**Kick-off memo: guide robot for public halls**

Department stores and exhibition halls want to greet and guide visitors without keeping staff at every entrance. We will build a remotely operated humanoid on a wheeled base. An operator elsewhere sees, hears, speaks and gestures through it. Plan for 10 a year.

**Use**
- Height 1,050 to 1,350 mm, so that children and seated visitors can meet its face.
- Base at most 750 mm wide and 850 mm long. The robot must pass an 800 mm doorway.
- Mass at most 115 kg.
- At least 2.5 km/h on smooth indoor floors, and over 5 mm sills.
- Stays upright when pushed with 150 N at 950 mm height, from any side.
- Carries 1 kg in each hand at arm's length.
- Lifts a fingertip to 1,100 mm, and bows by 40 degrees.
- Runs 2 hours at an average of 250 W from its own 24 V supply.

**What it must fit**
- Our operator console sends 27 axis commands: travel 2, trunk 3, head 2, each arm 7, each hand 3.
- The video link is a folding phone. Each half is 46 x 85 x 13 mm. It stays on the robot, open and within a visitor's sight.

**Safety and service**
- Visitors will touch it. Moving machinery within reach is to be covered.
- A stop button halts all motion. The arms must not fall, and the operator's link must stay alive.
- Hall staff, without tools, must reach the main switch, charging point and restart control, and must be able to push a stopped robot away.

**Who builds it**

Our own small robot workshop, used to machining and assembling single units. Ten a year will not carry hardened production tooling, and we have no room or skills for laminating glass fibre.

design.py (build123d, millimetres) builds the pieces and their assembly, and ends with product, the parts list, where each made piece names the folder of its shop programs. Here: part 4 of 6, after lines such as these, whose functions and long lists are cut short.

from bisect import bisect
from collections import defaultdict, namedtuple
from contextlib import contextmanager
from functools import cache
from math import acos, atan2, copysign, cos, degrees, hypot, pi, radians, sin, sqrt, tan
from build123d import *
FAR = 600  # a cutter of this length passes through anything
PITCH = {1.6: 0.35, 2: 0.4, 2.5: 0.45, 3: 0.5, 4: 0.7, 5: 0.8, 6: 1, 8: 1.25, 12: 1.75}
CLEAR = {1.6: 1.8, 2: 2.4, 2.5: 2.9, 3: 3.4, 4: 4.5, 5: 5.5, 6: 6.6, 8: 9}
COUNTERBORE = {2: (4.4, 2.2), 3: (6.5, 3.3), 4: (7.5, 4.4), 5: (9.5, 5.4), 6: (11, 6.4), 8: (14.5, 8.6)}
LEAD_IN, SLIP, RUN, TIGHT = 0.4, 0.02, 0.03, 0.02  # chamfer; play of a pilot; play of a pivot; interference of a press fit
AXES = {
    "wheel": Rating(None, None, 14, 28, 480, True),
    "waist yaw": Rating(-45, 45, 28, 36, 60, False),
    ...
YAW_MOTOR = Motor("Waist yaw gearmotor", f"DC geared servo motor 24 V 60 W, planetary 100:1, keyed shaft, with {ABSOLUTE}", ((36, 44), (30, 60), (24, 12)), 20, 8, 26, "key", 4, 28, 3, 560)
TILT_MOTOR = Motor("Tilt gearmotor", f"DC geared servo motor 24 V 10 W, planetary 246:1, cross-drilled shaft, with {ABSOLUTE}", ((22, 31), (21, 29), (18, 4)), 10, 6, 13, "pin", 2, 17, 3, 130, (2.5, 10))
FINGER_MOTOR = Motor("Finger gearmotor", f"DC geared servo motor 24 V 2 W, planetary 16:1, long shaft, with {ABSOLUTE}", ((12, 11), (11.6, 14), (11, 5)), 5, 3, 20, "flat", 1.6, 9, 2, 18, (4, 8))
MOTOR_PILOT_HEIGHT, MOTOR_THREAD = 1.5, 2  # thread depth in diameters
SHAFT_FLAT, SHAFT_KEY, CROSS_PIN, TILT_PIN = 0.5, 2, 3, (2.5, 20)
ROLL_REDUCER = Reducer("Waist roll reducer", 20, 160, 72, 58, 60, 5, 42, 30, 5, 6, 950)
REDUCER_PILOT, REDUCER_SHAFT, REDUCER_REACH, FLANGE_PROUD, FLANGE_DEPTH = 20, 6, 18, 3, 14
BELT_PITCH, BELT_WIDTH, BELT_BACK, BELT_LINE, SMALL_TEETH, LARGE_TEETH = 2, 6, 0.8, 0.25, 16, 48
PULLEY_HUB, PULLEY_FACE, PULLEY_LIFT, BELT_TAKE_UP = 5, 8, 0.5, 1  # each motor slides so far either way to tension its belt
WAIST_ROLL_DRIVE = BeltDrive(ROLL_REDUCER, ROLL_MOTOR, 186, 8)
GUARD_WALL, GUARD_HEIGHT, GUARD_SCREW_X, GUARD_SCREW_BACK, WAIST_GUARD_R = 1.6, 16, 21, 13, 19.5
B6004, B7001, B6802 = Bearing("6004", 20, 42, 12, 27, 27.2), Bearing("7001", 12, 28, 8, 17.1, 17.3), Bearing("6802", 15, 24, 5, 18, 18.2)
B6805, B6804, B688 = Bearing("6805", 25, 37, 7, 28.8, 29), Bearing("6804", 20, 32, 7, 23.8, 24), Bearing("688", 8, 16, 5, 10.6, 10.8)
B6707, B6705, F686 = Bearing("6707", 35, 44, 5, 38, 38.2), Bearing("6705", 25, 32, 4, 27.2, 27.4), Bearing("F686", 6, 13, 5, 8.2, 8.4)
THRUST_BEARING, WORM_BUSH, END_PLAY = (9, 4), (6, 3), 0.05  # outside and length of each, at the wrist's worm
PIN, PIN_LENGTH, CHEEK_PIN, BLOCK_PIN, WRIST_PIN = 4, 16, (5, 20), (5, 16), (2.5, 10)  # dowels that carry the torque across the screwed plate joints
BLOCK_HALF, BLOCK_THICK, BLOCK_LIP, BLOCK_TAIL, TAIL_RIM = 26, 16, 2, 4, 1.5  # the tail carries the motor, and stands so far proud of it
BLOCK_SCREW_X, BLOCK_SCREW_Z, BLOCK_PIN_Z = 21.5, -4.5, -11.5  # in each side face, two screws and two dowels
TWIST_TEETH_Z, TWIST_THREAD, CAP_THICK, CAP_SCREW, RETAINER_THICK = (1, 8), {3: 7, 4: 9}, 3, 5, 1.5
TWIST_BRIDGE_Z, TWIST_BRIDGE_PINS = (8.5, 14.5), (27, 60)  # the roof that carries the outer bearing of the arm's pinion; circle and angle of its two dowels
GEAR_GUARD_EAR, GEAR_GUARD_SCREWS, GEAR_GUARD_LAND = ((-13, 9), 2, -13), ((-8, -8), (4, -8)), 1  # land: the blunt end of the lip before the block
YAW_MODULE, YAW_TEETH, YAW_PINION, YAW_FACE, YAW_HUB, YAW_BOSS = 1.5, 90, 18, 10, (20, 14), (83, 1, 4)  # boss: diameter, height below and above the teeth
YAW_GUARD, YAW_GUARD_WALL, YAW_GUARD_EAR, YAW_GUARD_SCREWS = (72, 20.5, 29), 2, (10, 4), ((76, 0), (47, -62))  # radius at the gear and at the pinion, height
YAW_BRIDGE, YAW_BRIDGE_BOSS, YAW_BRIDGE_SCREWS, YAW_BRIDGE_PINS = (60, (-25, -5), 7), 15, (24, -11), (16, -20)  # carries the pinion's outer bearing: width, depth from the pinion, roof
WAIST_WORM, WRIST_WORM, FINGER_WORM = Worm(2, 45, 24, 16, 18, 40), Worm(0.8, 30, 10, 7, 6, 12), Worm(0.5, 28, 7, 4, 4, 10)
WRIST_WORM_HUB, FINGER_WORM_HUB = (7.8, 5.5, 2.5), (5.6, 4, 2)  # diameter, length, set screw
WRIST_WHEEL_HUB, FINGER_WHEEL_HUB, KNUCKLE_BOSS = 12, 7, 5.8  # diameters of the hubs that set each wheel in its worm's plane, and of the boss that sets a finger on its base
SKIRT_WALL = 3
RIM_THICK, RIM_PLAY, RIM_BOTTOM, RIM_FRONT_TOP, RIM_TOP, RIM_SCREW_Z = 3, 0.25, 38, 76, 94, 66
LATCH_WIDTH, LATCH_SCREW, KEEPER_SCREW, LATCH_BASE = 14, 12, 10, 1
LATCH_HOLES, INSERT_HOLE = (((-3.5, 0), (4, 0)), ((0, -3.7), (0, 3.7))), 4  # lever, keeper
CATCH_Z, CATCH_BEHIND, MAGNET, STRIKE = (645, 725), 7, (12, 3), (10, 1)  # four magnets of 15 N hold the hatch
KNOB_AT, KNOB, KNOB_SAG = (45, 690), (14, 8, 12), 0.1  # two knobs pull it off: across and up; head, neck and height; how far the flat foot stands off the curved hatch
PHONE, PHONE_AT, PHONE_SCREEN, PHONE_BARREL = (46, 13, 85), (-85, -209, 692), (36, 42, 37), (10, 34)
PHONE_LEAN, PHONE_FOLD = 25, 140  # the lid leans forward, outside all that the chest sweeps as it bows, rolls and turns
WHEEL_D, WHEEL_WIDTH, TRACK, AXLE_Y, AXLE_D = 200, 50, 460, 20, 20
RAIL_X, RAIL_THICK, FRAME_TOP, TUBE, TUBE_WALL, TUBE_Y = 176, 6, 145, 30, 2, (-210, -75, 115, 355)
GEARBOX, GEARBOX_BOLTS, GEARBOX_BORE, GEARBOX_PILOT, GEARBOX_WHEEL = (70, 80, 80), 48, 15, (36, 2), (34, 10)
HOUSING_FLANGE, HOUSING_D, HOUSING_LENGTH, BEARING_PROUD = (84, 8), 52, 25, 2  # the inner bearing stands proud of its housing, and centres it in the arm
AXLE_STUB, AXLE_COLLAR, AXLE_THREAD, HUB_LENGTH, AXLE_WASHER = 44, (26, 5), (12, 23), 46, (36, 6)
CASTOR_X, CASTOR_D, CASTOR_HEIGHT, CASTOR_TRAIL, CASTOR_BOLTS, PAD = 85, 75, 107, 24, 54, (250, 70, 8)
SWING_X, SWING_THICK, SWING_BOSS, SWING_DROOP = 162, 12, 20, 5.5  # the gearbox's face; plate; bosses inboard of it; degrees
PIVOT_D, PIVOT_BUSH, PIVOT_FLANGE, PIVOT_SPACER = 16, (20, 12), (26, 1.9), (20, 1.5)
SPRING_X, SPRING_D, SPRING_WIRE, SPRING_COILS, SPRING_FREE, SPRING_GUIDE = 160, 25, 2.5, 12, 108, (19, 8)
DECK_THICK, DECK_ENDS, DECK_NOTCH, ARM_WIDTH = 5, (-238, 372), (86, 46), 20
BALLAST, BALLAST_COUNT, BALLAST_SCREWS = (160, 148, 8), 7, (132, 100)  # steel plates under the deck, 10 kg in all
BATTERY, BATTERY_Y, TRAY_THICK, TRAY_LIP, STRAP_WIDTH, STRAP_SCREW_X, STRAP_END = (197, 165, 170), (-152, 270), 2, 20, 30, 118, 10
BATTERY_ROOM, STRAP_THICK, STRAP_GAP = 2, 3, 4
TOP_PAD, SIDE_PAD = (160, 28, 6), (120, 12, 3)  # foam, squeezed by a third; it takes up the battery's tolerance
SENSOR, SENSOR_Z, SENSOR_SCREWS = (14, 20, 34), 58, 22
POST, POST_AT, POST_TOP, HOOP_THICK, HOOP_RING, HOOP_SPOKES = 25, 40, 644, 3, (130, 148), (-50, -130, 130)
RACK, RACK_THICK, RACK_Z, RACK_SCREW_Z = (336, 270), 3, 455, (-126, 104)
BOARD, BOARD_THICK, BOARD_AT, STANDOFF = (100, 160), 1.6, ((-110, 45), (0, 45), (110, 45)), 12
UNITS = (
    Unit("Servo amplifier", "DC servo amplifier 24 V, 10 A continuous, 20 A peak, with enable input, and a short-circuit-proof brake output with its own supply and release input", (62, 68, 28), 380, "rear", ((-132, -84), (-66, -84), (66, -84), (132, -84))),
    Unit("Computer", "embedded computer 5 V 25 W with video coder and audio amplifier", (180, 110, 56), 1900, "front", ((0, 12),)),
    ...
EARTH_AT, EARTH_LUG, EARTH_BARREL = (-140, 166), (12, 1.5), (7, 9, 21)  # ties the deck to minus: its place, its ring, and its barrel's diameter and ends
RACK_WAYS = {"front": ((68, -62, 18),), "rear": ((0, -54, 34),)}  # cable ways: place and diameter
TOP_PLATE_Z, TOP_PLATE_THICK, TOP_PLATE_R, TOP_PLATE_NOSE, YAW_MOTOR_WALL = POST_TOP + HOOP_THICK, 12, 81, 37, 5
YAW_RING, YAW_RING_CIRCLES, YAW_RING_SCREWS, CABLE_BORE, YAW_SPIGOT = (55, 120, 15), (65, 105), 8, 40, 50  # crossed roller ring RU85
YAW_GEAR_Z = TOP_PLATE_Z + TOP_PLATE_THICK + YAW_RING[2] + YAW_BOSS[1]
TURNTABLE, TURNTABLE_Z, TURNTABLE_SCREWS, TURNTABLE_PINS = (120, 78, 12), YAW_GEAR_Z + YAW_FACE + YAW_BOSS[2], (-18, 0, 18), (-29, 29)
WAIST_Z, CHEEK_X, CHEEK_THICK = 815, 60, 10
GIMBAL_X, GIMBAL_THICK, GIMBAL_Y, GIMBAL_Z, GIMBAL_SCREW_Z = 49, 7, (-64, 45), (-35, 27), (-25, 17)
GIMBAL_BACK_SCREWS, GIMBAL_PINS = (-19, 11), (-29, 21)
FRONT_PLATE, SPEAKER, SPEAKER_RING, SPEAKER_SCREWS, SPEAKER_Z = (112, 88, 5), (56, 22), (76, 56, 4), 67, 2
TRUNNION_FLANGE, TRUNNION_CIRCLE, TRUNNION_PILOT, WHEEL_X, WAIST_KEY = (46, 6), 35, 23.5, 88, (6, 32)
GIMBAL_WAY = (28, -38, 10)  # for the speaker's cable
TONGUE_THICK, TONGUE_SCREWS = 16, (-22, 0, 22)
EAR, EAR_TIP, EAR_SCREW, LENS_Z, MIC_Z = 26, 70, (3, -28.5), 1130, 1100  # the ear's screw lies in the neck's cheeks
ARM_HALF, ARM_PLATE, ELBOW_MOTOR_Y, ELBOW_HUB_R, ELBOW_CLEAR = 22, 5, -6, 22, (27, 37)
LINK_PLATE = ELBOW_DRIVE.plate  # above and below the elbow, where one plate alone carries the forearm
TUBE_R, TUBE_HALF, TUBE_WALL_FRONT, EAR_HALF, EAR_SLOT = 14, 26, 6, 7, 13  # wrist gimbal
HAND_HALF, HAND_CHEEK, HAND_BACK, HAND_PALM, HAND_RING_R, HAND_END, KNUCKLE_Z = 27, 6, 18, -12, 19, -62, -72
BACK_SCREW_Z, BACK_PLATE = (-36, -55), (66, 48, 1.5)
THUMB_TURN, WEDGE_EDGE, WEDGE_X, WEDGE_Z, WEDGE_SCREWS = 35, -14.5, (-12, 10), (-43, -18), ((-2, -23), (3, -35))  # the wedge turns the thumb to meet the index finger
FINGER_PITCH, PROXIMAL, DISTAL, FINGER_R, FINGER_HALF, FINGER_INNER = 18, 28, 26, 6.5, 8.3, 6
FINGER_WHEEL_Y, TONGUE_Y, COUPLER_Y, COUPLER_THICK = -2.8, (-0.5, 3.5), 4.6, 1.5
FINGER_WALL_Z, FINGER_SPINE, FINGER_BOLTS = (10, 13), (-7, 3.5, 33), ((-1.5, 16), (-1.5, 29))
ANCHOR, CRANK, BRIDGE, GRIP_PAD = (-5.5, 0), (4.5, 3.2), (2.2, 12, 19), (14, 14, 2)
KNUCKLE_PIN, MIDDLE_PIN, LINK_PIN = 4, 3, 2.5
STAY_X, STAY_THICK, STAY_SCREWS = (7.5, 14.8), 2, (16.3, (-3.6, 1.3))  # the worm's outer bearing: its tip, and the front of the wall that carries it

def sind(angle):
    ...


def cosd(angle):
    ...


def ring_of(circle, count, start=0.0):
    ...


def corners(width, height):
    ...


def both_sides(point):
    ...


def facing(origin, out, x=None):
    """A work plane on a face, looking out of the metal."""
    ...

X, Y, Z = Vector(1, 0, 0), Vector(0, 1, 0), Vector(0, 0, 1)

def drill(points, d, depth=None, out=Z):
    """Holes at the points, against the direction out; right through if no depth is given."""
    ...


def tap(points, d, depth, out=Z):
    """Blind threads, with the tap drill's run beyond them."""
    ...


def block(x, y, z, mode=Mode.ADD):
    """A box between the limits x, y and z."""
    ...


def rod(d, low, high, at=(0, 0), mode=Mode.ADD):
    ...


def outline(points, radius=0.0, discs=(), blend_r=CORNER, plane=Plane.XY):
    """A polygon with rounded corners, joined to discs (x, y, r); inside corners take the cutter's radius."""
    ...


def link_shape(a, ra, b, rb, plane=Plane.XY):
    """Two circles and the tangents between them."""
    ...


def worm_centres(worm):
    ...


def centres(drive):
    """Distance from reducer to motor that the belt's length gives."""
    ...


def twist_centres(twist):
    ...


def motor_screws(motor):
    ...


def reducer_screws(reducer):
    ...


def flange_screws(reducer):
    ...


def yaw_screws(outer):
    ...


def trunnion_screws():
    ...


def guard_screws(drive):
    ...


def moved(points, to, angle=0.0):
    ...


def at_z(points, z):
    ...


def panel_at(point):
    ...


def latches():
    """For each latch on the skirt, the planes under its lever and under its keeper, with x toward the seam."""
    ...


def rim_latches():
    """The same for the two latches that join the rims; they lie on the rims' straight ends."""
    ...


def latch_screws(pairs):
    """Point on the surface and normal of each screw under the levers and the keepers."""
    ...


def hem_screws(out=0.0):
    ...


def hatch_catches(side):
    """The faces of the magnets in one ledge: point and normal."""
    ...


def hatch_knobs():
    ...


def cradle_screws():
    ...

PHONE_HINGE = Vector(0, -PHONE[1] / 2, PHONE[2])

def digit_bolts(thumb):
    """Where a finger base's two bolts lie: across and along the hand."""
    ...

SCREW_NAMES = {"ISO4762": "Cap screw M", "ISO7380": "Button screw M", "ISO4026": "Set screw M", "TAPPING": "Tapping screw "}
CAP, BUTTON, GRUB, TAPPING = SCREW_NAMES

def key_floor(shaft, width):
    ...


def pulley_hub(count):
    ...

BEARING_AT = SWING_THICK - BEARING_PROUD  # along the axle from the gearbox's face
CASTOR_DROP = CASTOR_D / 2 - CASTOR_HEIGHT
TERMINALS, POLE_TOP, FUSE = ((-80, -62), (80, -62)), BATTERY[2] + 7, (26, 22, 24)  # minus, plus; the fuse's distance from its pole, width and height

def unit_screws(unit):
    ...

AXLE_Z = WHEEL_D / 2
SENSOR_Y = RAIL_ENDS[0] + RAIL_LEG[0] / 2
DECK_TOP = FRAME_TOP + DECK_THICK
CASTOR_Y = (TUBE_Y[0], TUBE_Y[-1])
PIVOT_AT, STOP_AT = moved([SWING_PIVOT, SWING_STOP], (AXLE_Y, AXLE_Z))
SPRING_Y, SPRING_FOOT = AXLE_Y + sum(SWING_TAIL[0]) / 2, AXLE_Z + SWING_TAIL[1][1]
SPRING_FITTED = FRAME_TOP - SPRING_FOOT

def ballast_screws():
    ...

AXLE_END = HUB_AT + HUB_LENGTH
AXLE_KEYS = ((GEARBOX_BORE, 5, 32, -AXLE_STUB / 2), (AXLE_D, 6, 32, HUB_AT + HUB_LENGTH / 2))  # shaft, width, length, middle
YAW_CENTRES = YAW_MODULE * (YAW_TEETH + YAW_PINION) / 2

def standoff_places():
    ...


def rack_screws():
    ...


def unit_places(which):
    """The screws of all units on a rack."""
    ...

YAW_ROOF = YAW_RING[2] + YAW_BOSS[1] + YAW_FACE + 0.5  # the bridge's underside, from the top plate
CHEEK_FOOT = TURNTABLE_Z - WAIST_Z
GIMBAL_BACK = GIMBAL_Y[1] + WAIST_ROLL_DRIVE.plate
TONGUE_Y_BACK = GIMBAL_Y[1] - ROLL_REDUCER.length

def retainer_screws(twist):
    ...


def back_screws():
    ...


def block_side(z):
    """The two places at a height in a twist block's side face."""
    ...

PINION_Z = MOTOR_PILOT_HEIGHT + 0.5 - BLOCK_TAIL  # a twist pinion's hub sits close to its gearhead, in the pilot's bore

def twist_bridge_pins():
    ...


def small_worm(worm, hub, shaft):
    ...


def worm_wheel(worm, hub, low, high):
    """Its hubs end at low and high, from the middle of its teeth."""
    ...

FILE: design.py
def hand_cheek(drive):
    """Across and along the hand, from the pitch axis. The neck takes the same pair."""
    r = TILT_PIN[1] / 2 if drive else HAND_RING_R
    with BuildPart() as part:
        extrude(outline([(-8, 0), (HAND_PALM - 2, -30), (HAND_PALM, HAND_END + 6), (HAND_PALM + 5, HAND_END), (HAND_BACK, HAND_END), (HAND_BACK, -26), (8, 0)], 2, [(0, 0, r)]), amount=HAND_CHEEK / 2, both=True)
        drill([(0, 0)], TILT_MOTOR.shaft + SLIP if drive else B6705.d + SLIP)
        drill(digit_bolts(False), 3 if drive else CLEAR[3])
        drill([EAR_SCREW], 3)
        tap([(HAND_BACK, z, 0) for z in BACK_SCREW_Z], 2.5, 5.5, X)
        if drive:
            drill([(0, 0, 0)], TILT_PIN[0] - TIGHT, out=X), drill(WEDGE_SCREWS, CLEAR[3])
    return part.part


def make_drive_hand_cheek():
    return hand_cheek(True)


def make_ring_hand_cheek():
    return hand_cheek(False)


def on_wedge(x, out, z):
    """A place in the hand, from its place on a cheek that is swung out by the thumb's turn about the wedge's edge."""
    return Vector(*moved([(x - WEDGE_EDGE, -out)], (WEDGE_EDGE, -HAND_HALF - HAND_CHEEK), -THUMB_TURN)[0], z)


THUMB_OUT = on_wedge(0, 1, 0) - on_wedge(0, 0, 0)


def thumb_wedge(side):
    foot, ends = -HAND_HALF - HAND_CHEEK, [on_wedge(x, 0, 0) for x in WEDGE_X]
    with BuildPart() as part:
        extrude(outline([(ends[0].X, foot), (ends[0].X, ends[0].Y), (ends[1].X, ends[1].Y), (WEDGE_X[1] + 3, foot - 4), (WEDGE_X[1] + 3, foot)], 0.6, plane=Plane.XY.offset(WEDGE_Z[0])), amount=WEDGE_Z[1] - WEDGE_Z[0])
        drill([on_wedge(x, 0, z) for x, z in digit_bolts(True)], 3, out=THUMB_OUT)
        tap([(x, foot, z) for x, z in WEDGE_SCREWS], 3, 5, Y)
        if side < 0:
            mirror(about=Plane.YZ, mode=Mode.REPLACE)
    return part.part


def make_left_thumb_wedge():
    return thumb_wedge(1)


def make_right_thumb_wedge():
    return thumb_wedge(-1)


def make_hand_back():
    wide, long, thick = BACK_PLATE
    top = KNUCKLE_Z + long - 4
    with BuildPart() as part:
        extrude(outline([(-wide / 2 - 1, top), (-wide / 2 - 1, HAND_END), (-HAND_HALF, top - long), (HAND_HALF, top - long), (wide / 2 + 1, HAND_END), (wide / 2 + 1, top)], 3), amount=thick / 2, both=True)
        drill(back_screws(), CLEAR[2.5])
        drill([(k * FINGER_PITCH, KNUCKLE_Z + 6) for k in (-1, 0, 1)], 6.5)  # for greasing the worms
    return part.part


# The finger pieces are drawn in their side view: x toward the back of the finger, y toward the wrist, z along the knuckle's axis.
FINGER_WORM_X = worm_centres(FINGER_WORM)
STAY_Y, STAY_Z = -FINGER_WORM.length / 2 - END_PLAY, (0.2 - FINGER_INNER, TONGUE_Y[1])


def make_finger_base():
    (wall, motor), (palm, back, end), half = FINGER_WALL_Z, FINGER_SPINE, FINGER_PITCH / 2
    with BuildPart() as part:
        extrude(outline([(palm, wall), (HAND_BACK - 0.2, wall), (HAND_BACK - 0.2, motor), (back, motor), (back, end), (palm, end)], 0, blend_r=0), amount=half, both=True)
        extrude(outline([(ANCHOR[0] - 2.8, -2.5), (-3, -5), (5, -5), (5, wall + 1), (palm, wall + 1), (ANCHOR[0] - 2.8, 2.5)], 2, plane=Plane.XY.offset(TONGUE_Y[0])), amount=TONGUE_Y[1] - TONGUE_Y[0])
        block((STAY_X[1], HAND_BACK - 0.2), (STAY_Y, wall), STAY_Z)
        rod(KNUCKLE_BOSS, TONGUE_Y[1], FINGER_INNER - END_PLAY)
        tap([(STAY_SCREWS[0], STAY_Y, z) for z in STAY_SCREWS[1]], 1.6, 3.6, -Y)
        drill([(HAND_BACK, (FINGER_WORM.length + FINGER_WORM_HUB[1]) / 2, FINGER_WHEEL_Y)], CLEAR[2], HAND_BACK - STAY_X[1], X)  # for the set screw, and for grease
        drill([(0, 0)], KNUCKLE_PIN + RUN), drill([ANCHOR], LINK_PIN - TIGHT), drill(FINGER_BOLTS, CLEAR[3])
        drill([(FINGER_WORM_X, motor, FINGER_WHEEL_Y)], FINGER_MOTOR.pilot + 0.1, motor - wall, Y)
        drill([(FINGER_WORM_X, motor, FINGER_WHEEL_Y + side * FINGER_MOTOR.circle / 2) for side in (1, -1)], CLEAR[FINGER_MOTOR.screw], motor - wall, Y)
    return part.part


def make_finger_worm_stay():
    """Bears the end of the worm's shaft, and its thrust when the finger opens. Seen along the worm."""
    with BuildPart() as part:
        extrude(outline([(STAY_X[0], STAY_Z[0]), (HAND_BACK - 0.2, STAY_Z[0]), (HAND_BACK - 0.2, STAY_Z[1]), (STAY_X[0], STAY_Z[1])], 1), amount=STAY_THICK)
        drill([(FINGER_WORM_X, FINGER_WHEEL_Y)], FINGER_MOTOR.shaft + RUN)
        drill([(STAY_SCREWS[0], z) for z in STAY_SCREWS[1]], CLEAR[1.6])
    return part.part


def make_proximal_link():
    floor, start, end = BRIDGE
    with BuildPart() as part:
        extrude(link_shape((0, 0), FINGER_R, (0, -PROXIMAL), FINGER_R), amount=FINGER_HALF, both=True)
        block((-FAR, FAR), (-FAR, FAR), (-FINGER_INNER, FINGER_INNER), Mode.SUBTRACT)
        block((-FINGER_R, floor - FINGER_R), (-start, -end), (-FINGER_HALF, FINGER_HALF))
        drill([(0, 0)], KNUCKLE_PIN - TIGHT), drill([(0, -PROXIMAL)], MIDDLE_PIN - TIGHT)
    return part.part


DISTAL_PALM, DISTAL_NECK = -4, FINGER_R + 2


def make_distal_link():
    with BuildPart() as part:
        extrude(outline([(DISTAL_PALM, 4), (CRANK[0] - 1, CRANK[1] + 3), (CRANK[0] + 3, CRANK[1] + 2), (CRANK[0] + 3, 0), (5, -DISTAL_NECK), (5, -DISTAL_NECK - 2), (DISTAL_PALM, -DISTAL_NECK - 2)], 1,
                        blend_r=0, plane=Plane.XY.offset(0.2 - FINGER_INNER)), amount=TONGUE_Y[1] + FINGER_INNER - 0.2)
        extrude(outline([(DISTAL_PALM, -DISTAL_NECK), (5, -DISTAL_NECK), (3.5, 6 - DISTAL), (-1, -DISTAL), (DISTAL_PALM, -DISTAL)], 1), amount=FINGER_HALF - 1, both=True)
        drill([(0, 0)], MIDDLE_PIN + RUN), drill([CRANK], LINK_PIN - TIGHT)
    return part.part


COUPLER = hypot(CRANK[0] - ANCHOR[0], CRANK[1] - PROXIMAL - ANCHOR[1])


def make_finger_coupler():
    with BuildPart() as part:
        extrude(outline([(0, -1.3), (COUPLER, -1.3), (COUPLER, 1.3), (0, 1.3)], 0, [(0, 0, 2.4), (COUPLER, 0, 2.4)], 1), amount=COUPLER_THICK / 2, both=True)
        drill([(0, 0), (COUPLER, 0)], LINK_PIN + RUN)
    return part.part


def rubber_pad(length):
    with BuildPart() as part:
        with BuildSketch():
            RectangleRounded(GRIP_PAD[0], length, 2)
        extrude(amount=GRIP_PAD[2])
    return part.part


def make_grip_pad():
    return rubber_pad(GRIP_PAD[1])


def make_link_pad():
    return rubber_pad(BRIDGE[2] - BRIDGE[1])


def make_finger_worm():
    return small_worm(FINGER_WORM, FINGER_WORM_HUB, FINGER_MOTOR.shaft)


def make_finger_worm_wheel():
    """Lies against the link's cheek, and runs against the base's tongue."""
    return worm_wheel(FINGER_WORM, FINGER_WHEEL_HUB, -FINGER_INNER - FINGER_WHEEL_Y, TONGUE_Y[0] - END_PLAY - FINGER_WHEEL_Y)


# ---------------------------------------------------------------- putting it together
places, bodies, bought = defaultdict(list), defaultdict(list), {}
joints, stops, springs, couples, loops, joins, drives, tool_points, wheels, cables = ([] for _ in range(10))
motor_faces, motor_cases = {}, {}
benches = [[]]  # the order of assembly; a further list is open while a group is built aside
SCREW_LENGTHS = (3, 4, 5, 6, 8, 10, 12, 14, 16, 20, 25, 30, 35, 40, 45, 50, 55, 60, 65)


def listed(vector):
    return [round(value, 5) for value in Vector(vector)]


def step(copies, way, travel=40):
    """Way: the side that the copies come from, or a list of moves from their place outward."""
    benches[-1].append({"put": copies, **({"path": [listed(move) for move in way]} if isinstance(way, list) else {"from": listed(way), "travel": travel})})


@contextmanager
def group(name, way, travel=60):
    benches.append([])
    yield
    steps = benches.pop()
    benches[-1].append({"group": name, "steps": steps})
    step(["@" + name], way, travel)


def join(a, b, how):
    joins.append([a, b, how])


def buy(name, sold_as, finish=None, grams=None, material=None, threads=()):
    bought[name] = {key: value for key, value in dict(bought=sold_as, finish=finish, grams=grams, material=material, threads=list(threads)).items() if value}
    return name


def steel_grams(d, length):
    return round(pi * d * d / 4 * length * 7.8e-3, 1)


def tapped(points, d, z, depth):
    return [{"male": False, "d": d, "pitch": PITCH[d], "from": [x, y, z], "to": [x, y, z + depth]} for x, y in points]


class Link:
    """A moving body and a frame on it. With side = -1 all that is placed in the frame comes out mirrored in x."""

    def __init__(self, body, frame=Location(), side=1):
        self.body, self.frame, self.side = body, frame, side

    def point(self, at):
        at = Vector(at)
        return (self.frame * Pos(at.X * self.side, at.Y, at.Z)).position

    def way(self, direction):
        return (self.point(direction) - self.frame.position).normalized()

    def place(self, at=(0, 0, 0), z=Z, x=None):
        """For pieces that are symmetric in their y."""
        return facing(self.point(at), self.way(z), self.way(x or (X if abs(Vector(z).X) < 1e-9 else Vector(z).cross(Z)))).location

    def plate(self, at, x, y):
        """For pieces that are symmetric in their z."""
        return facing(self.point(at), self.way(x).cross(self.way(y)), self.way(x)).location

    def on(self, place):
        """The same body, seen from one of its places."""
        return Link(self.body, place)

    def mirrored(self, side):
        return Link(self.body, self.frame, side)

    def add(self, name, place=Location()):
        places[name].append(place)
        bodies[self.body].append(f"{name}-{len(places[name])}")
        return bodies[self.body][-1]

    def put(self, name, place=Location(), way=Z, travel=40):
        copy = self.add(name, place)
        step([copy], self.way(way), travel)
        return copy

    def screws(self, standard, d, points, out, grip=0.0, depth=0.0, length=None, path=None):
        """The longest stock screws that pass the grip and stay clear of the thread's end. All that go into metal are set with threadlocker."""
        length = length or max(size for size in SCREW_LENGTHS if size <= grip + depth - 0.5)
        name = buy(f"{SCREW_NAMES[standard]}{d:g}x{length:g}", f"{standard} {'' if standard == TAPPING else 'M'}{d:g}x{length:g}", "blackened steel")
        step([self.add(name, self.place(point, out)) for point in points], path or self.way(out), length + 1)

    def set_screw(self, d, at, out, shaft, length, flat=SHAFT_FLAT):
        """Bears on the shaft whose axis passes through at."""
        self.screws(GRUB, d, [Vector(at) + Vector(out) * (shaft / 2 - flat + length)], out, length=length)

    def dowel(self, d, length, middle, out):
        return self.put(buy(f"Dowel {d}x{length}", f"ISO2338 {d}x{length}"), self.place(Vector(middle) - Vector(out) * length / 2, out), out, length + 4)

    def pins(self, points, out, into, d=PIN, length=PIN_LENGTH):
        """Dowels that are driven flush through a plate; they are tight in the piece behind it, so the plate lifts off them."""
        copies = [self.add(buy(f"Dowel {d}x{length}", f"ISO2338 {d}x{length}"), self.place(Vector(point) - out * length, out)) for point in points]
        step(copies, self.way(out), length + 1)
        for copy in copies:
            join(copy, into, "press")

    def hinge(self, name, at, axis, rating=None, pose=0.0, origin=(0, 0, 0), side=None):
        """A new body that turns on this one; it starts from this frame, turned by the pose and shifted to the origin."""
        centre, about = self.point(at), self.way(axis) * self.side
        joint = {"name": name, "type": "hinge", "on": self.body, "moves": name, "at": listed(centre), "axis": listed(about)}
        if rating and rating.low is not None:
            joint["range"] = [rating.low - pose, rating.high - pose]
        joints.append(joint)
        origin = Vector(origin)
        link = Link(name, Pos(centre) * Location((0, 0, 0), tuple(about), pose) * Pos(-centre) * self.frame * Pos(origin.X * self.side, origin.Y, origin.Z), side or self.side)
        link.rating, link.about, link.parent = rating, about, self.body
        return link

    def spindle(self, name, at, about):
        """A shaft on this body, turning about a direction in the room."""
        joints.append({"name": name, "type": "hinge", "on": self.body, "moves": name, "at": listed(self.point(at)), "axis": listed(about)})
        return Link(name, self.frame, self.side)


def driven(axis, case, shaft):
    rating = axis.rating
    drives.append({"joint": axis.body, "by": [case, shaft], "rated": rating.rated, "peak": rating.peak, "speed": rating.speed, "brake": rating.brake})


def fit_bearing(bearing, housing, shaft, place, way, seat_in=None):
    """Without a seat to be fast in, the outer ring slides in its bore."""
    thin, size = bearing in (B6705, B6707), f"ball bearing {bearing.name} ZZ, {bearing.bore} x {bearing.d} x {bearing.width}"
    kind = {B6705: "thin-section", B6707: "thin-section", F686: "flanged", B7001: "40 degree angular contact"}.get(bearing)
    sold_as = f"{kind} {size}" if kind else f"BEARING {bearing.name}"
    outer, inner = (link.add(buy(f"Bearing {bearing.name} {ring} ring", sold_as, material="bearing steel 100Cr6"), place) for link, ring in ((housing, "outer"), (shaft, "inner")))
    step([outer, inner], way)
    if seat_in:
        join(outer, seat_in, "glue" if thin else "press")  # a thin ring is bonded, since pressing would pinch its balls; k5 journals and K7 seats are drawn at their nominal size
    return inner


def put_motor(axis, motor, mount, rotor, at, out, x, flat=None):
    """A motor with its face at a point and its shaft along out."""
    face = mount.on(mount.place(at, out, x))
    share = steel_grams(motor.shaft, motor.reach + motor.stages[0][1] / 2)
    case = mount.add(buy(f"{motor.name} case", motor.sold_as, "black paint", motor.grams - share, threads=tapped(motor_screws(motor), motor.screw, 0, -MOTOR_THREAD * motor.screw)), face.frame)
    shaft = rotor.add(buy(f"{motor.name} shaft", motor.sold_as, "steel", share), mount.place(at, out, flat or x))
    step([case, shaft], face.way(-Z))
    driven(axis, case, shaft)
    motor_faces[axis.body], motor_cases[axis.body] = (face, motor), case
    return shaft


def screw_motor(axis, wall, head=CAP):
    face, motor = motor_faces[axis.body]
    face.screws(head, motor.screw, at_z(motor_screws(motor), wall), Z, wall, MOTOR_THREAD * motor.screw)


def fit_motor(axis, motor, mount, rotor, at, out, x, wall, flat=None, head=CAP):
    """A motor, screwed on through a wall."""
    shaft = put_motor(axis, motor, mount, rotor, at, out, x, flat)
    screw_motor(axis, wall, head)
    return shaft


def fit_belt_drive(axis, drive, mount, output, flange_place, guard_name=None):
    """Strain wave unit, motor and belt. The mount's frame lies on the plate's inner face: z toward the output, x toward the motor."""
    reducer, apart, hub = drive.reducer, centres(drive), -drive.plate - PULLEY_LIFT
    wave, rotor = mount.spindle(f"{axis.body} wave generator", (0, 0, 0), axis.about), mount.spindle(f"{axis.body} rotor", (apart, 0, 0), axis.about)
    sold_as, depth = f"slim strain wave reducer size {reducer.size}, {reducer.ratio}:1, with crossed roller output bearing and input shaft", MOTOR_THREAD * reducer.screw + 2
    flange_grams, shaft_grams = steel_grams(reducer.flange, FLANGE_DEPTH - 2), steel_grams(REDUCER_SHAFT, reducer.length)
    housing = mount.add(buy(f"{reducer.name} housing", sold_as, reducer.finish, round(reducer.grams - flange_grams - shaft_grams), threads=tapped(reducer_screws(reducer), reducer.screw, 0, depth)), mount.frame)
    flange = output.add(buy(f"{reducer.name} flange", sold_as, "steel", flange_grams, threads=tapped(flange_screws(reducer), reducer.flange_screw, 0, 2 - FLANGE_DEPTH)), flange_place)
    shaft = wave.add(buy(f"{reducer.name} wave generator", sold_as, "steel", shaft_grams), mount.place(x=-X))
    step([housing, flange, shaft], mount.way(Z))
    mount.screws(BUTTON, reducer.screw, at_z(reducer_screws(reducer), -drive.plate), -Z, drive.plate, depth)
    fit_motor(axis, drive.motor, mount, rotor, (apart, 0, 0), -Z, X, drive.plate, head=BUTTON)
    pulleys = []
    for link, count, bore, x, out, length in ((wave, LARGE_TEETH, REDUCER_SHAFT, 0, -X, 5), (rotor, SMALL_TEETH, drive.motor.shaft, apart, X, 4)):
        name = buy(f"Pulley {count} teeth", f"timing pulley 2GT, {count} teeth, bore {bore}", "aluminium", material="aluminium 6061-T6",
                   threads=[{"male": False, "d": 3, "pitch": PITCH[3], "from": [pulley_hub(count) / 2, 0, PULLEY_HUB / 2], "to": [bore / 2, 0, PULLEY_HUB / 2]}])
        pulleys.append(link.put(name, mount.place((x, 0, hub), -Z, out), -Z))
        link.set_screw(3, (x, 0, hub - PULLEY_HUB / 2), out, bore, length)
    belt = mount.add(buy(f"Timing belt {drive.belt}", f"timing belt 2GT, {BELT_WIDTH} wide, {drive.belt} long", "black rubber", material="rubber CR"), mount.place((0, 0, hub - PULLEY_HUB - PULLEY_FACE / 2)))
    benches[-1].append({"put": [belt], "in_place": "wound"})  # an endless belt, slipped over both pulleys while the motor is slack
    couples.append({"follows": wave.body, "drive": axis.body, "ratio": reducer.ratio * (1 if mount.body == axis.body else -1), "between": [shaft, flange], "unit": True})
    couples.append({"follows": rotor.body, "drive": wave.body, "between": pulleys[::-1], "belt": belt})
    if guard_name:
        mount.put(guard_name, mount.place((0, 0, -drive.plate), -Z), -Z)
        mount.screws(BUTTON, 3, at_z(guard_screws(drive), -drive.plate - GUARD_HEIGHT), -Z, GUARD_HEIGHT, drive.plate)
    return housing


def screw_to_flange(link, reducer, flange_place, grip):
    link.on(flange_place).screws(CAP, reducer.flange_screw, at_z(flange_screws(reducer), grip), Z, grip, FLANGE_DEPTH - 2)


def fit_pinion(rotor, name, shaft, at, out):
    """On its motor's key, which faces out; retaining compound holds it on."""
    copy = rotor.put(name, rotor.place(at, Z, out))
    join(copy, shaft, "glue")
    return copy


def fit_gear_guards(mount, name, left):
    """The mount's frame is that of the twist axis; left: the side of its y on which the robot's left lies."""
    for side, half in ((left, "left"), (-left, "right")):
        mount.put(f"{name} guard {half}", mount.frame, Y * side)
        mount.screws(BUTTON, 3, [(x, side * (ARM_HALF + LINK_PLATE + GEAR_GUARD_EAR[1]), z) for x, z in GEAR_GUARD_SCREWS], Y * side, GEAR_GUARD_EAR[1], LINK_PLATE)


def fit_twist(axis, twist, mount, output, block_name, phase=0.0):
    """A twist axis. The mount's frame lies on the block's gear side, with x toward the motor."""
    apart, ratio, spindle, motor = twist_centres(twist), twist.teeth / twist.pinion, output.on(mount.frame), twist.motor
    rotor = mount.spindle(f"{axis.body} rotor", (apart, 0, 0), axis.about)
    housing = mount.put(block_name, mount.frame)
    rings = [fit_bearing(twist.bearing, mount, output, mount.place((0, 0, -BLOCK_LIP - k * twist.bearing.width)), mount.way(-Z), housing) for k in (1, 2)]
    mount.put(f"{twist.name} retainer", mount.place((0, 0, -BLOCK_THICK - RETAINER_THICK)), -Z)
    mount.screws(BUTTON, 3, at_z(retainer_screws(twist), -BLOCK_THICK - RETAINER_THICK), -Z, RETAINER_THICK, 5.5)
    large = spindle.put(f"{twist.name} gear", mount.place(x=(cosd(phase), sind(phase), 0)))
    spindle.put(f"{twist.name} cap", mount.place((0, 0, -BLOCK_THICK - CAP_THICK)), -Z)
    spindle.screws(BUTTON, CAP_SCREW, [(0, 0, -BLOCK_THICK - CAP_THICK)], -Z, CAP_THICK, 10)
    for ring in rings:
        join(ring, large, "press")
    turn = (-phase * ratio + 180 / twist.pinion) % (360 / twist.pinion) - 180 / twist.pinion
    out, face, wall = Vector(cosd(turn), sind(turn)), (apart, 0, -BLOCK_TAIL), BLOCK_TAIL - COUNTERBORE[motor.screw][1]
    if twist.bridge:  # the pinion passes through the pilot's bore with its motor
        with group(f"{axis.body} bridge", mount.way(Z)):
            bridge = mount.put(f"{twist.name} bridge", mount.place((apart, 0, 0)))
            ring = fit_bearing(B688, mount, rotor, mount.place((apart, 0, TWIST_BRIDGE_Z[0])), mount.way(-Z), bridge)
        mount.pins(at_z(moved(twist_bridge_pins(), (apart, 0)), -BLOCK_TAIL), -Z, bridge, *WRIST_PIN)
        with group(f"{axis.body} motor", mount.way(-Z)):
            shaft = put_motor(axis, motor, mount, rotor, face, Z, -X, out)
            small = fit_pinion(rotor, f"{twist.name} pinion", shaft, (apart, 0, PINION_Z), out)
        join(ring, shaft, "press")
        screw_motor(axis, wall + TWIST_BRIDGE_Z[1])
    else:
        shaft = fit_motor(axis, motor, mount, rotor, face, Z, -X, wall, out)
        small = fit_pinion(rotor, f"{twist.name} pinion", shaft, (apart, 0, PINION_Z), out)
    couples.append({"follows": rotor.body, "drive": axis.body, "ratio": ratio * (1 if mount.body == axis.body else -1), "between": [small, large]})
    return housing


def fit_arm_plate(mount, block_copy, side):
    """The screws and dowels between a twist block and the plate on one side of its y."""
    on_plate = lambda z: [(x, side * (ARM_HALF + LINK_PLATE), z) for x, z in block_side(z)]
    mount.screws(CAP, 4, on_plate(BLOCK_SCREW_Z), Y * side, LINK_PLATE, 9.5)
    mount.pins(on_plate(BLOCK_PIN_Z), Y * side, block_copy)


def buy_worm_wheel(name, worm, rating, hub=""):
    """A catalogue wheel, bored to order; its rating in N m is that of the flanks."""
    return buy(name, f"throated bronze worm wheel{hub}, module {worm.module:g}, {worm.teeth} teeth, right hand, bore {worm.bore}, {rating:g} N m", "bronze", material=BRONZE)


def couple_worm(axis, worm, rotor, toward_worm, along, worm_copy, wheel_copy):
    couples.append({"follows": rotor.body, "drive": axis.body, "ratio": -worm.teeth * round(axis.about.cross(toward_worm).dot(along)), "between": [worm_copy, wheel_copy]})


def fit_tilt(axis, tube, tube_name, cheek_x, cheek_y, wedge=None, motor=TILT_MOTOR):
    """A tilt gearmotor in its tube, and the two cheeks that it carries. The tube's frame has the axis on z, toward the motor's tail."""
    carried, middle = axis.on(tube.frame), HAND_HALF + HAND_CHEEK / 2
    housing = tube.put(tube_name, tube.frame)
    fit_motor(axis, motor, tube, carried, (0, 0, TUBE_WALL_FRONT - TUBE_HALF), -Z, X, TUBE_WALL_FRONT - COUNTERBORE[motor.screw][1], cheek_x)
    with group(f"{axis.body} ring cheek", tube.way(Z)):
        ring = carried.put("Ring hand cheek", tube.plate((0, 0, middle), cheek_x, cheek_y))
        inner = fit_bearing(B6705, carried, tube, tube.place((0, 0, HAND_HALF + 1)), tube.way(Z), ring)
    join(inner, housing, "glue")
    with group(f"{axis.body} drive cheek", tube.way(-Z)):
        driving = carried.put("Drive hand cheek", tube.plate((0, 0, -middle), cheek_x, cheek_y), -Z)
        if wedge:
            axis.put(wedge, axis.frame, -Y)
            axis.screws(BUTTON, 3, [(x, -HAND_HALF, z) for x, z in WEDGE_SCREWS], Y, HAND_CHEEK, 5)
    join(carried.dowel(*TILT_PIN, (0, 0, -middle), cheek_x), driving, "press")  # reamed together with the shaft, and tight in both
    return housing


def fit_grommet(link, hole, thick, at, out=Z):
    link.put(buy(f"Grommet {hole}", f"grommet for a {hole} mm hole in {thick} mm plate", "black rubber", material="rubber EPDM"), link.place(at, out), out, thick + 6)


def fit_units(face, which, thick, screw=8):
    for unit in (unit for unit in UNITS if unit.rack == which):
        step([face.add(buy(unit.name, unit.sold_as, "dark grey paint", unit.grams), face.place((*at, thick))) for at in unit.places], face.way(Z))
        face.screws(CAP, 4, [(*point, thick + 2) for at in unit.places for point in moved(unit_screws(unit), at)], Z, length=screw, path=[face.way(Z) * (unit.size[2] + screw)])


def fit_pressed(link, name, sold_as, seats, into):
    """Clinch nuts, standoffs and inserts; a seat is a point, the piece's z there, and the side that it comes from."""
    for way in {tuple(way): way for _, _, way in seats}.values():
        copies = [link.add(buy(name, sold_as), link.place(at, z)) for at, z, other in seats if other == way]
        step(copies, link.way(way), 16)
        for copy in copies:
            join(copy, into, "press")  # inserts are melted in with a hot tip


def fit_castor(base, name, at):
    sold_as, centre = f"swivel castor {CASTOR_D} mm with urethane wheel, 60 kg", at + Vector(0, CASTOR_TRAIL, CASTOR_DROP)
    fork = base.hinge(f"{name} swivel", at, Z)
    wheel = fork.hinge(f"{name} wheel", centre, X)
    parts = [base.add(buy("Castor plate", sold_as, "zinc steel", 180), Pos(at)), fork.add(buy("Castor fork", sold_as, "zinc steel", 170), Pos(at)),
             wheel.add(buy("Castor wheel", sold_as, "dark grey plastic", 140), base.place(centre, X))]
    step(parts, -Z)
    base.screws(CAP, 6, at_z(moved(corners(CASTOR_BOLTS, CASTOR_BOLTS), (at.X, at.Y)), CASTOR_HEIGHT - 3), -Z, 3, PAD[2])
    wheels.append([wheel.body, parts[-1]])


def fit_key(link, shaft, width, length, z):
    name = buy(f"Key {width}x{width}x{length}", f"parallel key DIN 6885 A {width} x {width} x {length}", "steel", material="steel C45")
    return link.put(name, link.place((key_floor(shaft, width), 0, z)), X)


# ---------------------------------------------------------------- base
def lay_out_chassis(base):
    with group("chassis", Z):  # MIG fillet welds, coated afterwards
        deck = base.put("Deck")
        tubes = [base.put("Cross tube", Pos(0, y, FRAME_TOP - TUBE / 2), -Z) for y in TUBE_Y]
        rails = [base.put("Side rail", base.plate((side * (RAIL_X + RAIL_THICK / 2), 0, 0), Y, Z), -Z) for side in (1, -1)]
        pads = [base.put("Castor pad", Pos(0, y, CASTOR_HEIGHT), -Z) for y in CASTOR_Y]
        for tube in tubes:
            for other in (deck, *rails):
                join(tube, other, "weld")
        join(pads[0], tubes[0], "weld"), join(pads[1], tubes[-1], "weld")
        for y, end in zip(CASTOR_Y, ("front", "rear")):
            for side, hand in ((1, "left"), (-1, "right")):
                fit_castor(base, f"{end} {hand} castor", Vector(side * CASTOR_X, y, CASTOR_HEIGHT))
        for x, y in corners(2 * POST_AT, 2 * POST_AT):
            base.put("Column post", base.place((x, y, 0), Z, X * copysign(1, y)))
        base.screws(CAP, 8, at_z(corners(2 * POST_AT, 2 * POST_AT), FRAME_TOP), -Z, DECK_THICK, 20)
        step([base.add("Ballast plate", Pos(0, AXLE_Y, FRAME_TOP - (k + 1) * BALLAST[2])) for k in range(BALLAST_COUNT)], -Z)
        base.screws(CAP, 6, at_z(ballast_screws(), FRAME_TOP - BALLAST_COUNT * BALLAST[2]), -Z, length=65)
        lay_out_wheels(base, rails)
    for side in (1, -1):
        half = base.mirrored(side)
        name = buy("Range sensor", "ultrasonic range sensor 12 V with bumper-stop output", "black plastic", 25, threads=tapped([(0, -SENSOR_SCREWS / 2), (0, SENSOR_SCREWS / 2)], 3, 0, SENSOR[0]))
        sensor = half.plate((RAIL_X, SENSOR_Y, SENSOR_Z), Y, Z)
        half.put(name, sensor * Pos(0, 0, -SENSOR[0] if side > 0 else 0), -Y)
        half.screws(BUTTON, 3, [(RAIL_X + RAIL_THICK, SENSOR_Y, SENSOR_Z + k * SENSOR_SCREWS / 2) for k in (1, -1)], X, RAIL_THICK, 8)


def lay_out_wheel_drive(base, side, hand, rail):
    """A swing arm with its gearmotor, axle and spring."""
    arm = base.hinge(f"{hand} swing arm", (side * SWING_X, *PIVOT_AT), -X)
    joints[-1].update(range=[0, SWING_DROOP], holds_by="load")
    half = arm.mirrored(side)
    mount, plate = arm.on(half.place((SWING_X, AXLE_Y, AXLE_Z), X, Z)), arm.put(f"{hand.title()} swing arm", arm.place((side * SWING_X, AXLE_Y, AXLE_Z), X * side, Y * side))
    bush = buy("Pivot bush", f"flanged sintered bronze bush {PIVOT_D} x {PIVOT_BUSH[0]} x {PIVOT_BUSH[1]}", "bronze", material="sintered bronze")
    for x, out in ((SWING_X + SWING_THICK, X), (SWING_X - SWING_BOSS, -X)):
        join(half.put(bush, half.place((x, *PIVOT_AT), out), out), plate, "press")
    wheel = arm.hinge(f"{hand} wheel", (side * TRACK / 2, AXLE_Y, AXLE_Z), X, AXES["wheel"])
    hub, bolts = wheel.on(mount.frame), corners(GEARBOX_BOLTS, GEARBOX_BOLTS)
    sold_as = "DC geared servo motor 24 V 150 W, back-drivable bevel and planetary 40:1, hollow shaft, with encoder and spring brake with hand release"
    case = mount.add(buy("Wheel gearmotor", sold_as, "black paint", 3800, threads=tapped(bolts, 6, 0, -14)), mount.frame)
    output = hub.add(buy("Wheel gearmotor output", sold_as, "steel", 190), mount.frame)
    step([case, output], mount.way(-Z))
    driven(wheel, case, output)
    with group(f"{hand} axle", mount.way(Z)):
        housing = mount.put("Wheel housing", mount.place((0, 0, SWING_THICK)))
        rings = [fit_bearing(B6004, mount, hub, mount.place((0, 0, BEARING_AT + k * B6004.width)), mount.way(-Z), housing) for k in (1, 0)]
        axle = hub.put("Axle", mount.frame, -Z)
        for copy in rings + [fit_key(hub, *key) for key in AXLE_KEYS]:
            join(copy, axle, "press")
    grip = SWING_THICK + HOUSING_FLANGE[1]
    mount.screws(CAP, 6, at_z(bolts, grip), Z, grip, 14)
    foot = Vector(side * SPRING_X, SPRING_Y, SPRING_FOOT)
    arm.put("Spring guide", Pos(foot))
    arm.screws(CAP, 5, [foot + Z * SPRING_GUIDE[1]], Z, SPRING_GUIDE[1], 10)
    springs.append({"copy": base.put("Wheel spring", Pos(foot)), "from": [arm.body, listed(foot)], "to": [base.body, listed(foot + Z * SPRING_FITTED)]})
    stops.append({"joint": arm.body, "at": 0, "between": [housing, rail]})
    return half, hub


def lay_out_wheels(base, rails):
    """Both drives go onto the pivot shaft on the bench, and are lifted between the rails."""
    for x, y in both_sides((SPRING_X, SPRING_Y)):
        base.put("Spring guide", base.place((x, y, FRAME_TOP), -Z), -Z)
        base.screws(CAP, 5, [(x, y, FRAME_TOP - SPRING_GUIDE[1])], -Z, SPRING_GUIDE[1], DECK_THICK)
    with group("wheel drives", -Z, 260):
        base.put("Pivot shaft", base.place((0, *PIVOT_AT), X))
        base.put("Pivot spacer", base.place((0, *PIVOT_AT), X), X, 2 * RAIL_X)
        sides = []
        for side, hand, rail in zip((1, -1), ("left", "right"), rails):
            with group(f"{hand} wheel drive", X * side):
                sides.append(lay_out_wheel_drive(base, side, hand, rail))
    for (arm, hub), rail in zip(sides, rails):
        base.mirrored(arm.side).screws(CAP, 8, [(RAIL_X + RAIL_THICK, *PIVOT_AT)], X, RAIL_THICK, 15)
        arm.screws(CAP, 8, [(SWING_X + SWING_THICK, *STOP_AT)], X, length=SWING_THICK)
        stops.append({"joint": arm.body, "at": SWING_DROOP, "between": [bodies[arm.body][-1], rail]})
        sold_as = f"drive wheel {WHEEL_D} x {WHEEL_WIDTH}, rubber on aluminium, bore {AXLE_D} with keyway"
        parts = [hub.add(buy("Wheel centre", sold_as, "aluminium", 950), hub.frame), hub.add(buy("Tyre", sold_as, "black rubber", 620, "rubber NR"), hub.frame)]
        step(parts, hub.way(Z))
        wheels.append([hub.body, parts[1]])
        hub.put("Axle washer", hub.place((0, 0, AXLE_END)))
        hub.put(buy("Lock nut M12", "ISO7040 M12"), hub.place((0, 0, AXLE_END + AXLE_WASHER[1])))

def lay_out_batteries(base):
    def stick(name, size, onto, at, out, along):
        name = buy(name, f"self-adhesive foam strip {size[1]} x {size[2]} mm", "black rubber", material="foam")
        join(base.put(name, base.place(at, out, along), out, 10), onto, "glue")

    foot = DECK_TOP + TRAY_THICK
    for y, end in zip(BATTERY_Y, ("front", "rear")):
        with group(f"{end} battery tray", [Z * TRAY_LIP, Y * copysign(BATTERY[1] + 10, y)]):
            tray = base.put("Battery tray", Pos(0, y, DECK_TOP))
            for side in (1, -1):
                stick("Battery side pad", SIDE_PAD, tray, (0, y + side * (BATTERY[1] / 2 + BATTERY_ROOM), DECK_TOP + TRAY_LIP - 1 - SIDE_PAD[1] / 2), Y * -side, X)
        name = buy("Battery", "sealed lead battery 12 V 38 Ah with covered terminals", "dark grey plastic", 13000, threads=tapped(TERMINALS[1:], 6, POLE_TOP, -12))
        battery = base.on(base.place((0, y, foot), Z, X * copysign(1, -y)))
        step([base.add(name, battery.frame)], [Z * TRAY_LIP, Y * copysign(BATTERY[1] + 10, y)])
        battery.put(buy("Terminal fuse", "battery terminal fuse 60 A 58 V, 10 kA breaking, on its covered holder", "#b02018 plastic", 60), battery.place((*TERMINALS[1], POLE_TOP)))
        battery.screws(CAP, 6, [(*TERMINALS[1], POLE_TOP + 2)], Z, 2, 10)
        with group(f"{end} battery strap", Z):
            strap = base.put("Battery strap", Pos(0, y, foot))
            stick("Battery top pad", TOP_PAD, strap, (0, y, foot + BATTERY[2] + STRAP_GAP), -Z, X)
            for side in (1, -1):
                stick("Battery side pad", SIDE_PAD, strap, (side * (BATTERY[0] / 2 + BATTERY_ROOM), y, foot + BATTERY[2] / 2), X * -side, Z)
        base.screws(CAP, 5, [(side * STRAP_SCREW_X, y, foot + STRAP_THICK) for side in (1, -1)], Z, length=TRAY_THICK + STRAP_THICK + DECK_THICK)


def lay_out_electrics(base):
    fit_units(base.on(base.place((0, 0, DECK_TOP), Z, Y)), "deck", 0, screw=6)
    base.put(buy("Earth lug", "ring cable lug 10 mm2 for M6, tinned", "zinc steel", material="copper"), Pos(*EARTH_AT, DECK_TOP))
    base.screws(CAP, 6, [(*EARTH_AT, DECK_TOP + EARTH_LUG[1])], Z, length=10)
    racks = {}
    for which, way in (("front", -1), ("rear", 1)):
        face = racks[which] = base.on(base.place((0, way * (POST_AT + POST / 2), RACK_Z), Y * way, X * -way))
        with group(f"{which} rack", face.way(Z)):
            plate = face.put(f"{which.title()} rack", face.frame)
            fit_pressed(face, "Clinch nut M4", "CLINCH M4", [(at, -Z, -Z) for at in unit_places(which)], plate)
            fit_pressed(face, "Standoff", f"STANDOFF M3x{STANDOFF}", [(at, Z, -Z) for at in standoff_places() if which == "rear"], plate)
            for x, y, d in RACK_WAYS[which]:
                fit_grommet(face, d, RACK_THICK, (x, y, 0))
        face.screws(BUTTON, 5, at_z(rack_screws(), RACK_THICK), Z, RACK_THICK, 11)
        fit_units(face, which, RACK_THICK)
    face = racks["rear"]
    step([face.add("Servo board", face.place((*at, STANDOFF))) for at in BOARD_AT], face.way(Z))
    face.screws(BUTTON, 3, at_z(standoff_places(), STANDOFF + BOARD_THICK), Z, length=8)
    return racks


def lay_out_hoop(base):
    """The main switch, the charge socket, the reset button and the wheels' brake release hang under it and look up, behind the hatch."""
    face = base.on(base.place((0, 0, TOP_PLATE_Z), -Z, -X))
    with group("hoop", Z):
        hoop = base.put("Skirt hoop")
        fit_pressed(face, "Clinch nut M4", "CLINCH M4", [(at, -Z, -Z) for at in unit_places("hoop")], hoop)
        fit_units(face, "hoop", HOOP_THICK)


def lay_out_skirt(base):
    magnets = []
    for panel, way in (("front", -Y), ("left", X), ("right", -X), ("door", Y)):
        with group(f"{panel} panel", way):
            shell = base.put(f"Skirt {panel}")
            fit_pressed(base, "Insert M3x3", "INSERT M3x3", [(point, normal, -normal) for point, normal in latch_screws(latches()) if panel_at(point) == panel], shell)
            if panel == "front":
                cradle = base.put("Phone cradle", way=-Y)
                for point, normal in cradle_screws():
                    base.screws(TAPPING, 2.9, [point], -normal, length=9.5)
            elif way.X:
                with group(f"{panel} ledge", -way):
                    strip_ = base.put(f"{panel.title()} ledge")
                    for point, normal in hatch_catches(way.X):
                        magnets.append(base.put(buy("Hatch magnet", f"MAGNET {MAGNET[0]}x{MAGNET[1]}"), base.place(point - normal * MAGNET[1], normal), normal, 10))
                        join(magnets[-1], strip_, "glue")
                join(strip_, shell, "glue")
    with group("hatch", Y + Z):
        hatch, name = base.put("Skirt hatch"), buy("Hatch strike", f"self-adhesive steel disc {STRIKE[0]} x {STRIKE[1]}", "zinc steel", material="steel DC01")
        for magnet, (point, normal) in zip(magnets, hatch_catches(1) + hatch_catches(-1)):
            strike = base.put(name, base.place(point, normal), -normal, 10)
            join(strike, hatch, "glue"), join(strike, magnet, "magnet")
        for point, normal in hatch_knobs():
            base.put(buy("Hatch knob", f"knob {KNOB[0]} mm with M3 bush", "white plastic", 2, threads=tapped([(0, 0)], 3, 0, 7)), base.place(point + normal * KNOB_SAG, normal), normal, 10)
            base.screws(BUTTON, 3, [point - normal * SKIRT_WALL], -normal, length=8)
    for name, way in (("Front rim", -Y), ("Rear rim", Y)):
        base.put(name, way=way)
    for point, normal in hem_screws(RIM_PLAY + RIM_THICK):
        base.screws(BUTTON, 4, [point], normal, length=12)
    sold_as = "adjustable toggle latch 40 mm with keeper, stainless"
    for pair in latches() + rim_latches():
        step([base.add(buy(name, sold_as, "chrome", grams, "stainless steel 304"), plane.location) for name, grams, plane in zip(("Latch", "Latch keeper"), (7, 2), pair)], pair[0].z_dir)
        for plane, holes in zip(pair, LATCH_HOLES):
            base.on(plane.location).screws(BUTTON, 3, at_z(holes, LATCH_BASE), Z, length=LATCH_BASE + SKIRT_WALL)
    sold_as = "folding video phone, the link to the operator"
    hinge = Pos(PHONE_HINGE + PHONE_AT) * Rot(PHONE_LEAN, 0, 0)
    lid = base.hinge("phone lid", hinge.position, X)
    parts = [base.add(buy("Phone", sold_as, "black plastic", 70), Pos(PHONE_AT)), lid.add(buy("Phone lid", sold_as, "black plastic", 48), hinge),
             lid.add(buy("Phone screen", sold_as, "#7fa8f0 plastic", 3), hinge)]
    joints[-1].update(range=[0, PHONE_FOLD], holds_by=parts[:2])
    step(parts, Z)
    join(parts[0], cradle, "rests")


# ---------------------------------------------------------------- waist, chest and head
def lay_out_waist(base):
    yaw = base.hinge("waist yaw", (0, 0, YAW_GEAR_Z), Z, AXES["waist yaw"], origin=(0, 0, WAIST_Z))
    gimbal = yaw.hinge("waist pitch", (0, 0, 0), X, AXES["waist pitch"])
    chest = gimbal.hinge("waist roll", (0, 0, 0), Y, AXES["waist roll"], origin=(0, 0, -WAIST_Z))
    turning, deck = yaw.on(Location()), TOP_PLATE_Z + TOP_PLATE_THICK
    rotor = base.spindle("waist yaw rotor", (0, -YAW_CENTRES, deck), Z)
    lay_out_hoop(base)
    flat, hub = Vector(sind(180 / YAW_PINION), -cosd(180 / YAW_PINION)), Vector(0, -YAW_CENTRES, YAW_GEAR_Z - YAW_HUB[1] - 0.5)
    with group("top plate", Z):
        base.put("Top plate", Pos(0, 0, TOP_PLATE_Z))
        fit_motor(yaw, YAW_MOTOR, base, rotor, (0, -YAW_CENTRES, deck - YAW_MOTOR_WALL), Z, Y, YAW_MOTOR_WALL, flat)
    sunk = COUNTERBORE[8][1]
    base.screws(CAP, 8, at_z(corners(2 * POST_AT, 2 * POST_AT), deck - sunk), Z, deck - sunk - POST_TOP, 20)
    sold_as, sunk = "crossed roller ring RU85, 55 x 120 x 15", COUNTERBORE[5][1]
    step([base.add(buy("Yaw ring outer", sold_as, "steel", 600), Pos(0, 0, deck)),
          turning.add(buy("Yaw ring inner", sold_as, "steel", 400, threads=tapped(yaw_screws(outer=False), 5, YAW_RING[2], -YAW_RING[2])), Pos(0, 0, deck))], Z)
    base.screws(CAP, 5, at_z(yaw_screws(outer=True), deck + YAW_RING[2] - sunk), Z, YAW_RING[2] - sunk, TOP_PLATE_THICK)
    large, nose = turning.put("Yaw gear", Pos(0, 0, YAW_GEAR_Z)), base.on(Pos(0, -YAW_CENTRES, deck))
    with group("yaw bridge", Z):  # the pinion is pressed in on the bench, against an anvil in the bridge's bore; it then slides onto the motor's key
        bridge = nose.put("Yaw bridge", nose.frame)
        ring = fit_bearing(B6802, base, rotor, nose.place((0, 0, YAW_ROOF)), -Z, bridge)
        small = rotor.put("Yaw pinion", rotor.place(hub, Z, flat), -Z)
        join(ring, small, "press")
        nose.pins(at_z(both_sides(YAW_BRIDGE_PINS), -TOP_PLATE_THICK), -Z, bridge, *CHEEK_PIN)
    nose.screws(CAP, 5, at_z(both_sides(YAW_BRIDGE_SCREWS), YAW_ROOF + YAW_BRIDGE[2]), Z, YAW_ROOF + YAW_BRIDGE[2], TOP_PLATE_THICK)
    rotor.set_screw(5, hub + Z * YAW_HUB[1] / 2, Z.cross(flat), YAW_MOTOR.shaft, 6, 0)
    table, heads = turning.put("Turntable", Pos(0, 0, TURNTABLE_Z)), TURNTABLE_Z + TURNTABLE[2] - sunk
    turning.screws(CAP, 5, at_z(yaw_screws(outer=False), heads), Z, heads - deck - YAW_RING[2], 10)
    for side, half in ((1, "left"), (-1, "right")):
        base.put(f"Yaw guard {half}", Pos(0, 0, deck), X * side, 80)
        base.mirrored(side).screws(CAP, 3, at_z(YAW_GUARD_SCREWS, deck + YAW_GUARD_EAR[1]), Z, length=10)
    couples.append({"follows": rotor.body, "drive": yaw.body, "ratio": -YAW_TEETH / YAW_PINION, "between": [small, large]})

    with group("waist", Z):
        trunnions = lay_out_gimbal(gimbal, chest)
        for side, name in ((1, "Drive cheek"), (-1, "Sensor cheek")):
            half = yaw.mirrored(side)
            with group(name.lower(), X * side):
                upright = yaw.put(name, yaw.place((CHEEK_X if side > 0 else -CHEEK_X - CHEEK_THICK, 0, 0), X, Y))
                join(fit_bearing(B6804, yaw, gimbal, half.place((CHEEK_X, 0, 0), X), half.way(-X), upright), trunnions[side], "press")
    for side in (1, -1):
        yaw.mirrored(side).screws(CAP, 5, [(CHEEK_X + CHEEK_THICK, y, CHEEK_FOOT + TURNTABLE[2] / 2) for y in TURNTABLE_SCREWS], X, CHEEK_THICK, 12)
        yaw.mirrored(side).pins([(CHEEK_X + CHEEK_THICK, y, CHEEK_FOOT + TURNTABLE[2] / 2) for y in TURNTABLE_PINS], X, table, *CHEEK_PIN)
    lay_out_pitch_drive(yaw, gimbal, trunnions)
    return yaw, gimbal, chest


def lay_out_gimbal(gimbal, chest):
    trunnions, thick = {}, FRONT_PLATE[2]
    flange = gimbal.place((0, TONGUE_Y_BACK, 0), -Y)
    back = gimbal.put("Gimbal back", gimbal.plate((0, (GIMBAL_Y[1] + GIMBAL_BACK) / 2, 0), X, Z))
    fit_grommet(gimbal, GIMBAL_WAY[2], WAIST_ROLL_DRIVE.plate, (GIMBAL_WAY[0], GIMBAL_Y[1], GIMBAL_WAY[1]), Y)
    fit_belt_drive(chest, WAIST_ROLL_DRIVE, gimbal.on(gimbal.place((0, GIMBAL_Y[1], 0), -Y, -Z)), chest, flange, "Waist belt guard")
    chest.put("Tongue", flange, -Y)
    screw_to_flange(chest, ROLL_REDUCER, flange, TONGUE_THICK - COUNTERBORE[ROLL_REDUCER.flange_screw][1])
    for side in (1, -1):
        half = gimbal.mirrored(side)
        stub = half.on(half.place((GIMBAL_X, 0, 0), X, Y))
        with group(f"gimbal side {'left' if side > 0 else 'right'}", X * side):
            half.put("Gimbal side", half.plate((GIMBAL_X + GIMBAL_THICK / 2, 0, 0), Y, Z))
            trunnions[side] = stub.put("Trunnion", stub.frame, -Z)
            stub.screws(CAP, 5, at_z(trunnion_screws(), -TRUNNION_FLANGE[1]), -Z, TRUNNION_FLANGE[1], GIMBAL_THICK)
        half.screws(BUTTON, 4, [(GIMBAL_X + GIMBAL_THICK, (GIMBAL_Y[1] + GIMBAL_BACK) / 2, z) for z in GIMBAL_BACK_SCREWS], X, GIMBAL_THICK, 10)
        half.pins([(GIMBAL_X + GIMBAL_THICK, (GIMBAL_Y[1] + GIMBAL_BACK) / 2, z) for z in GIMBAL_PINS], X, back)
    front = gimbal.on(gimbal.place((0, GIMBAL_Y[0], 0), -Y))
    front.put("Gimbal front", front.frame)
    front.screws(BUTTON, 4, [(side * (GIMBAL_X + GIMBAL_THICK / 2), z, thick) for side in (1, -1) for z in GIMBAL_SCREW_Z], Z, thick, 10)
    front.put(buy("Speaker", "loudspeaker 57 mm, 8 ohm 3 W", "black plastic", 70), front.place((0, SPEAKER_Z, thick)))
    front.put("Speaker ring", front.place((0, SPEAKER_Z, thick)))
    front.screws(BUTTON, 2.5, at_z(moved(ring_of(SPEAKER_SCREWS, 4, 45), (0, SPEAKER_Z)), thick + SPEAKER_RING[2]), Z, SPEAKER_RING[2], thick)
    return trunnions
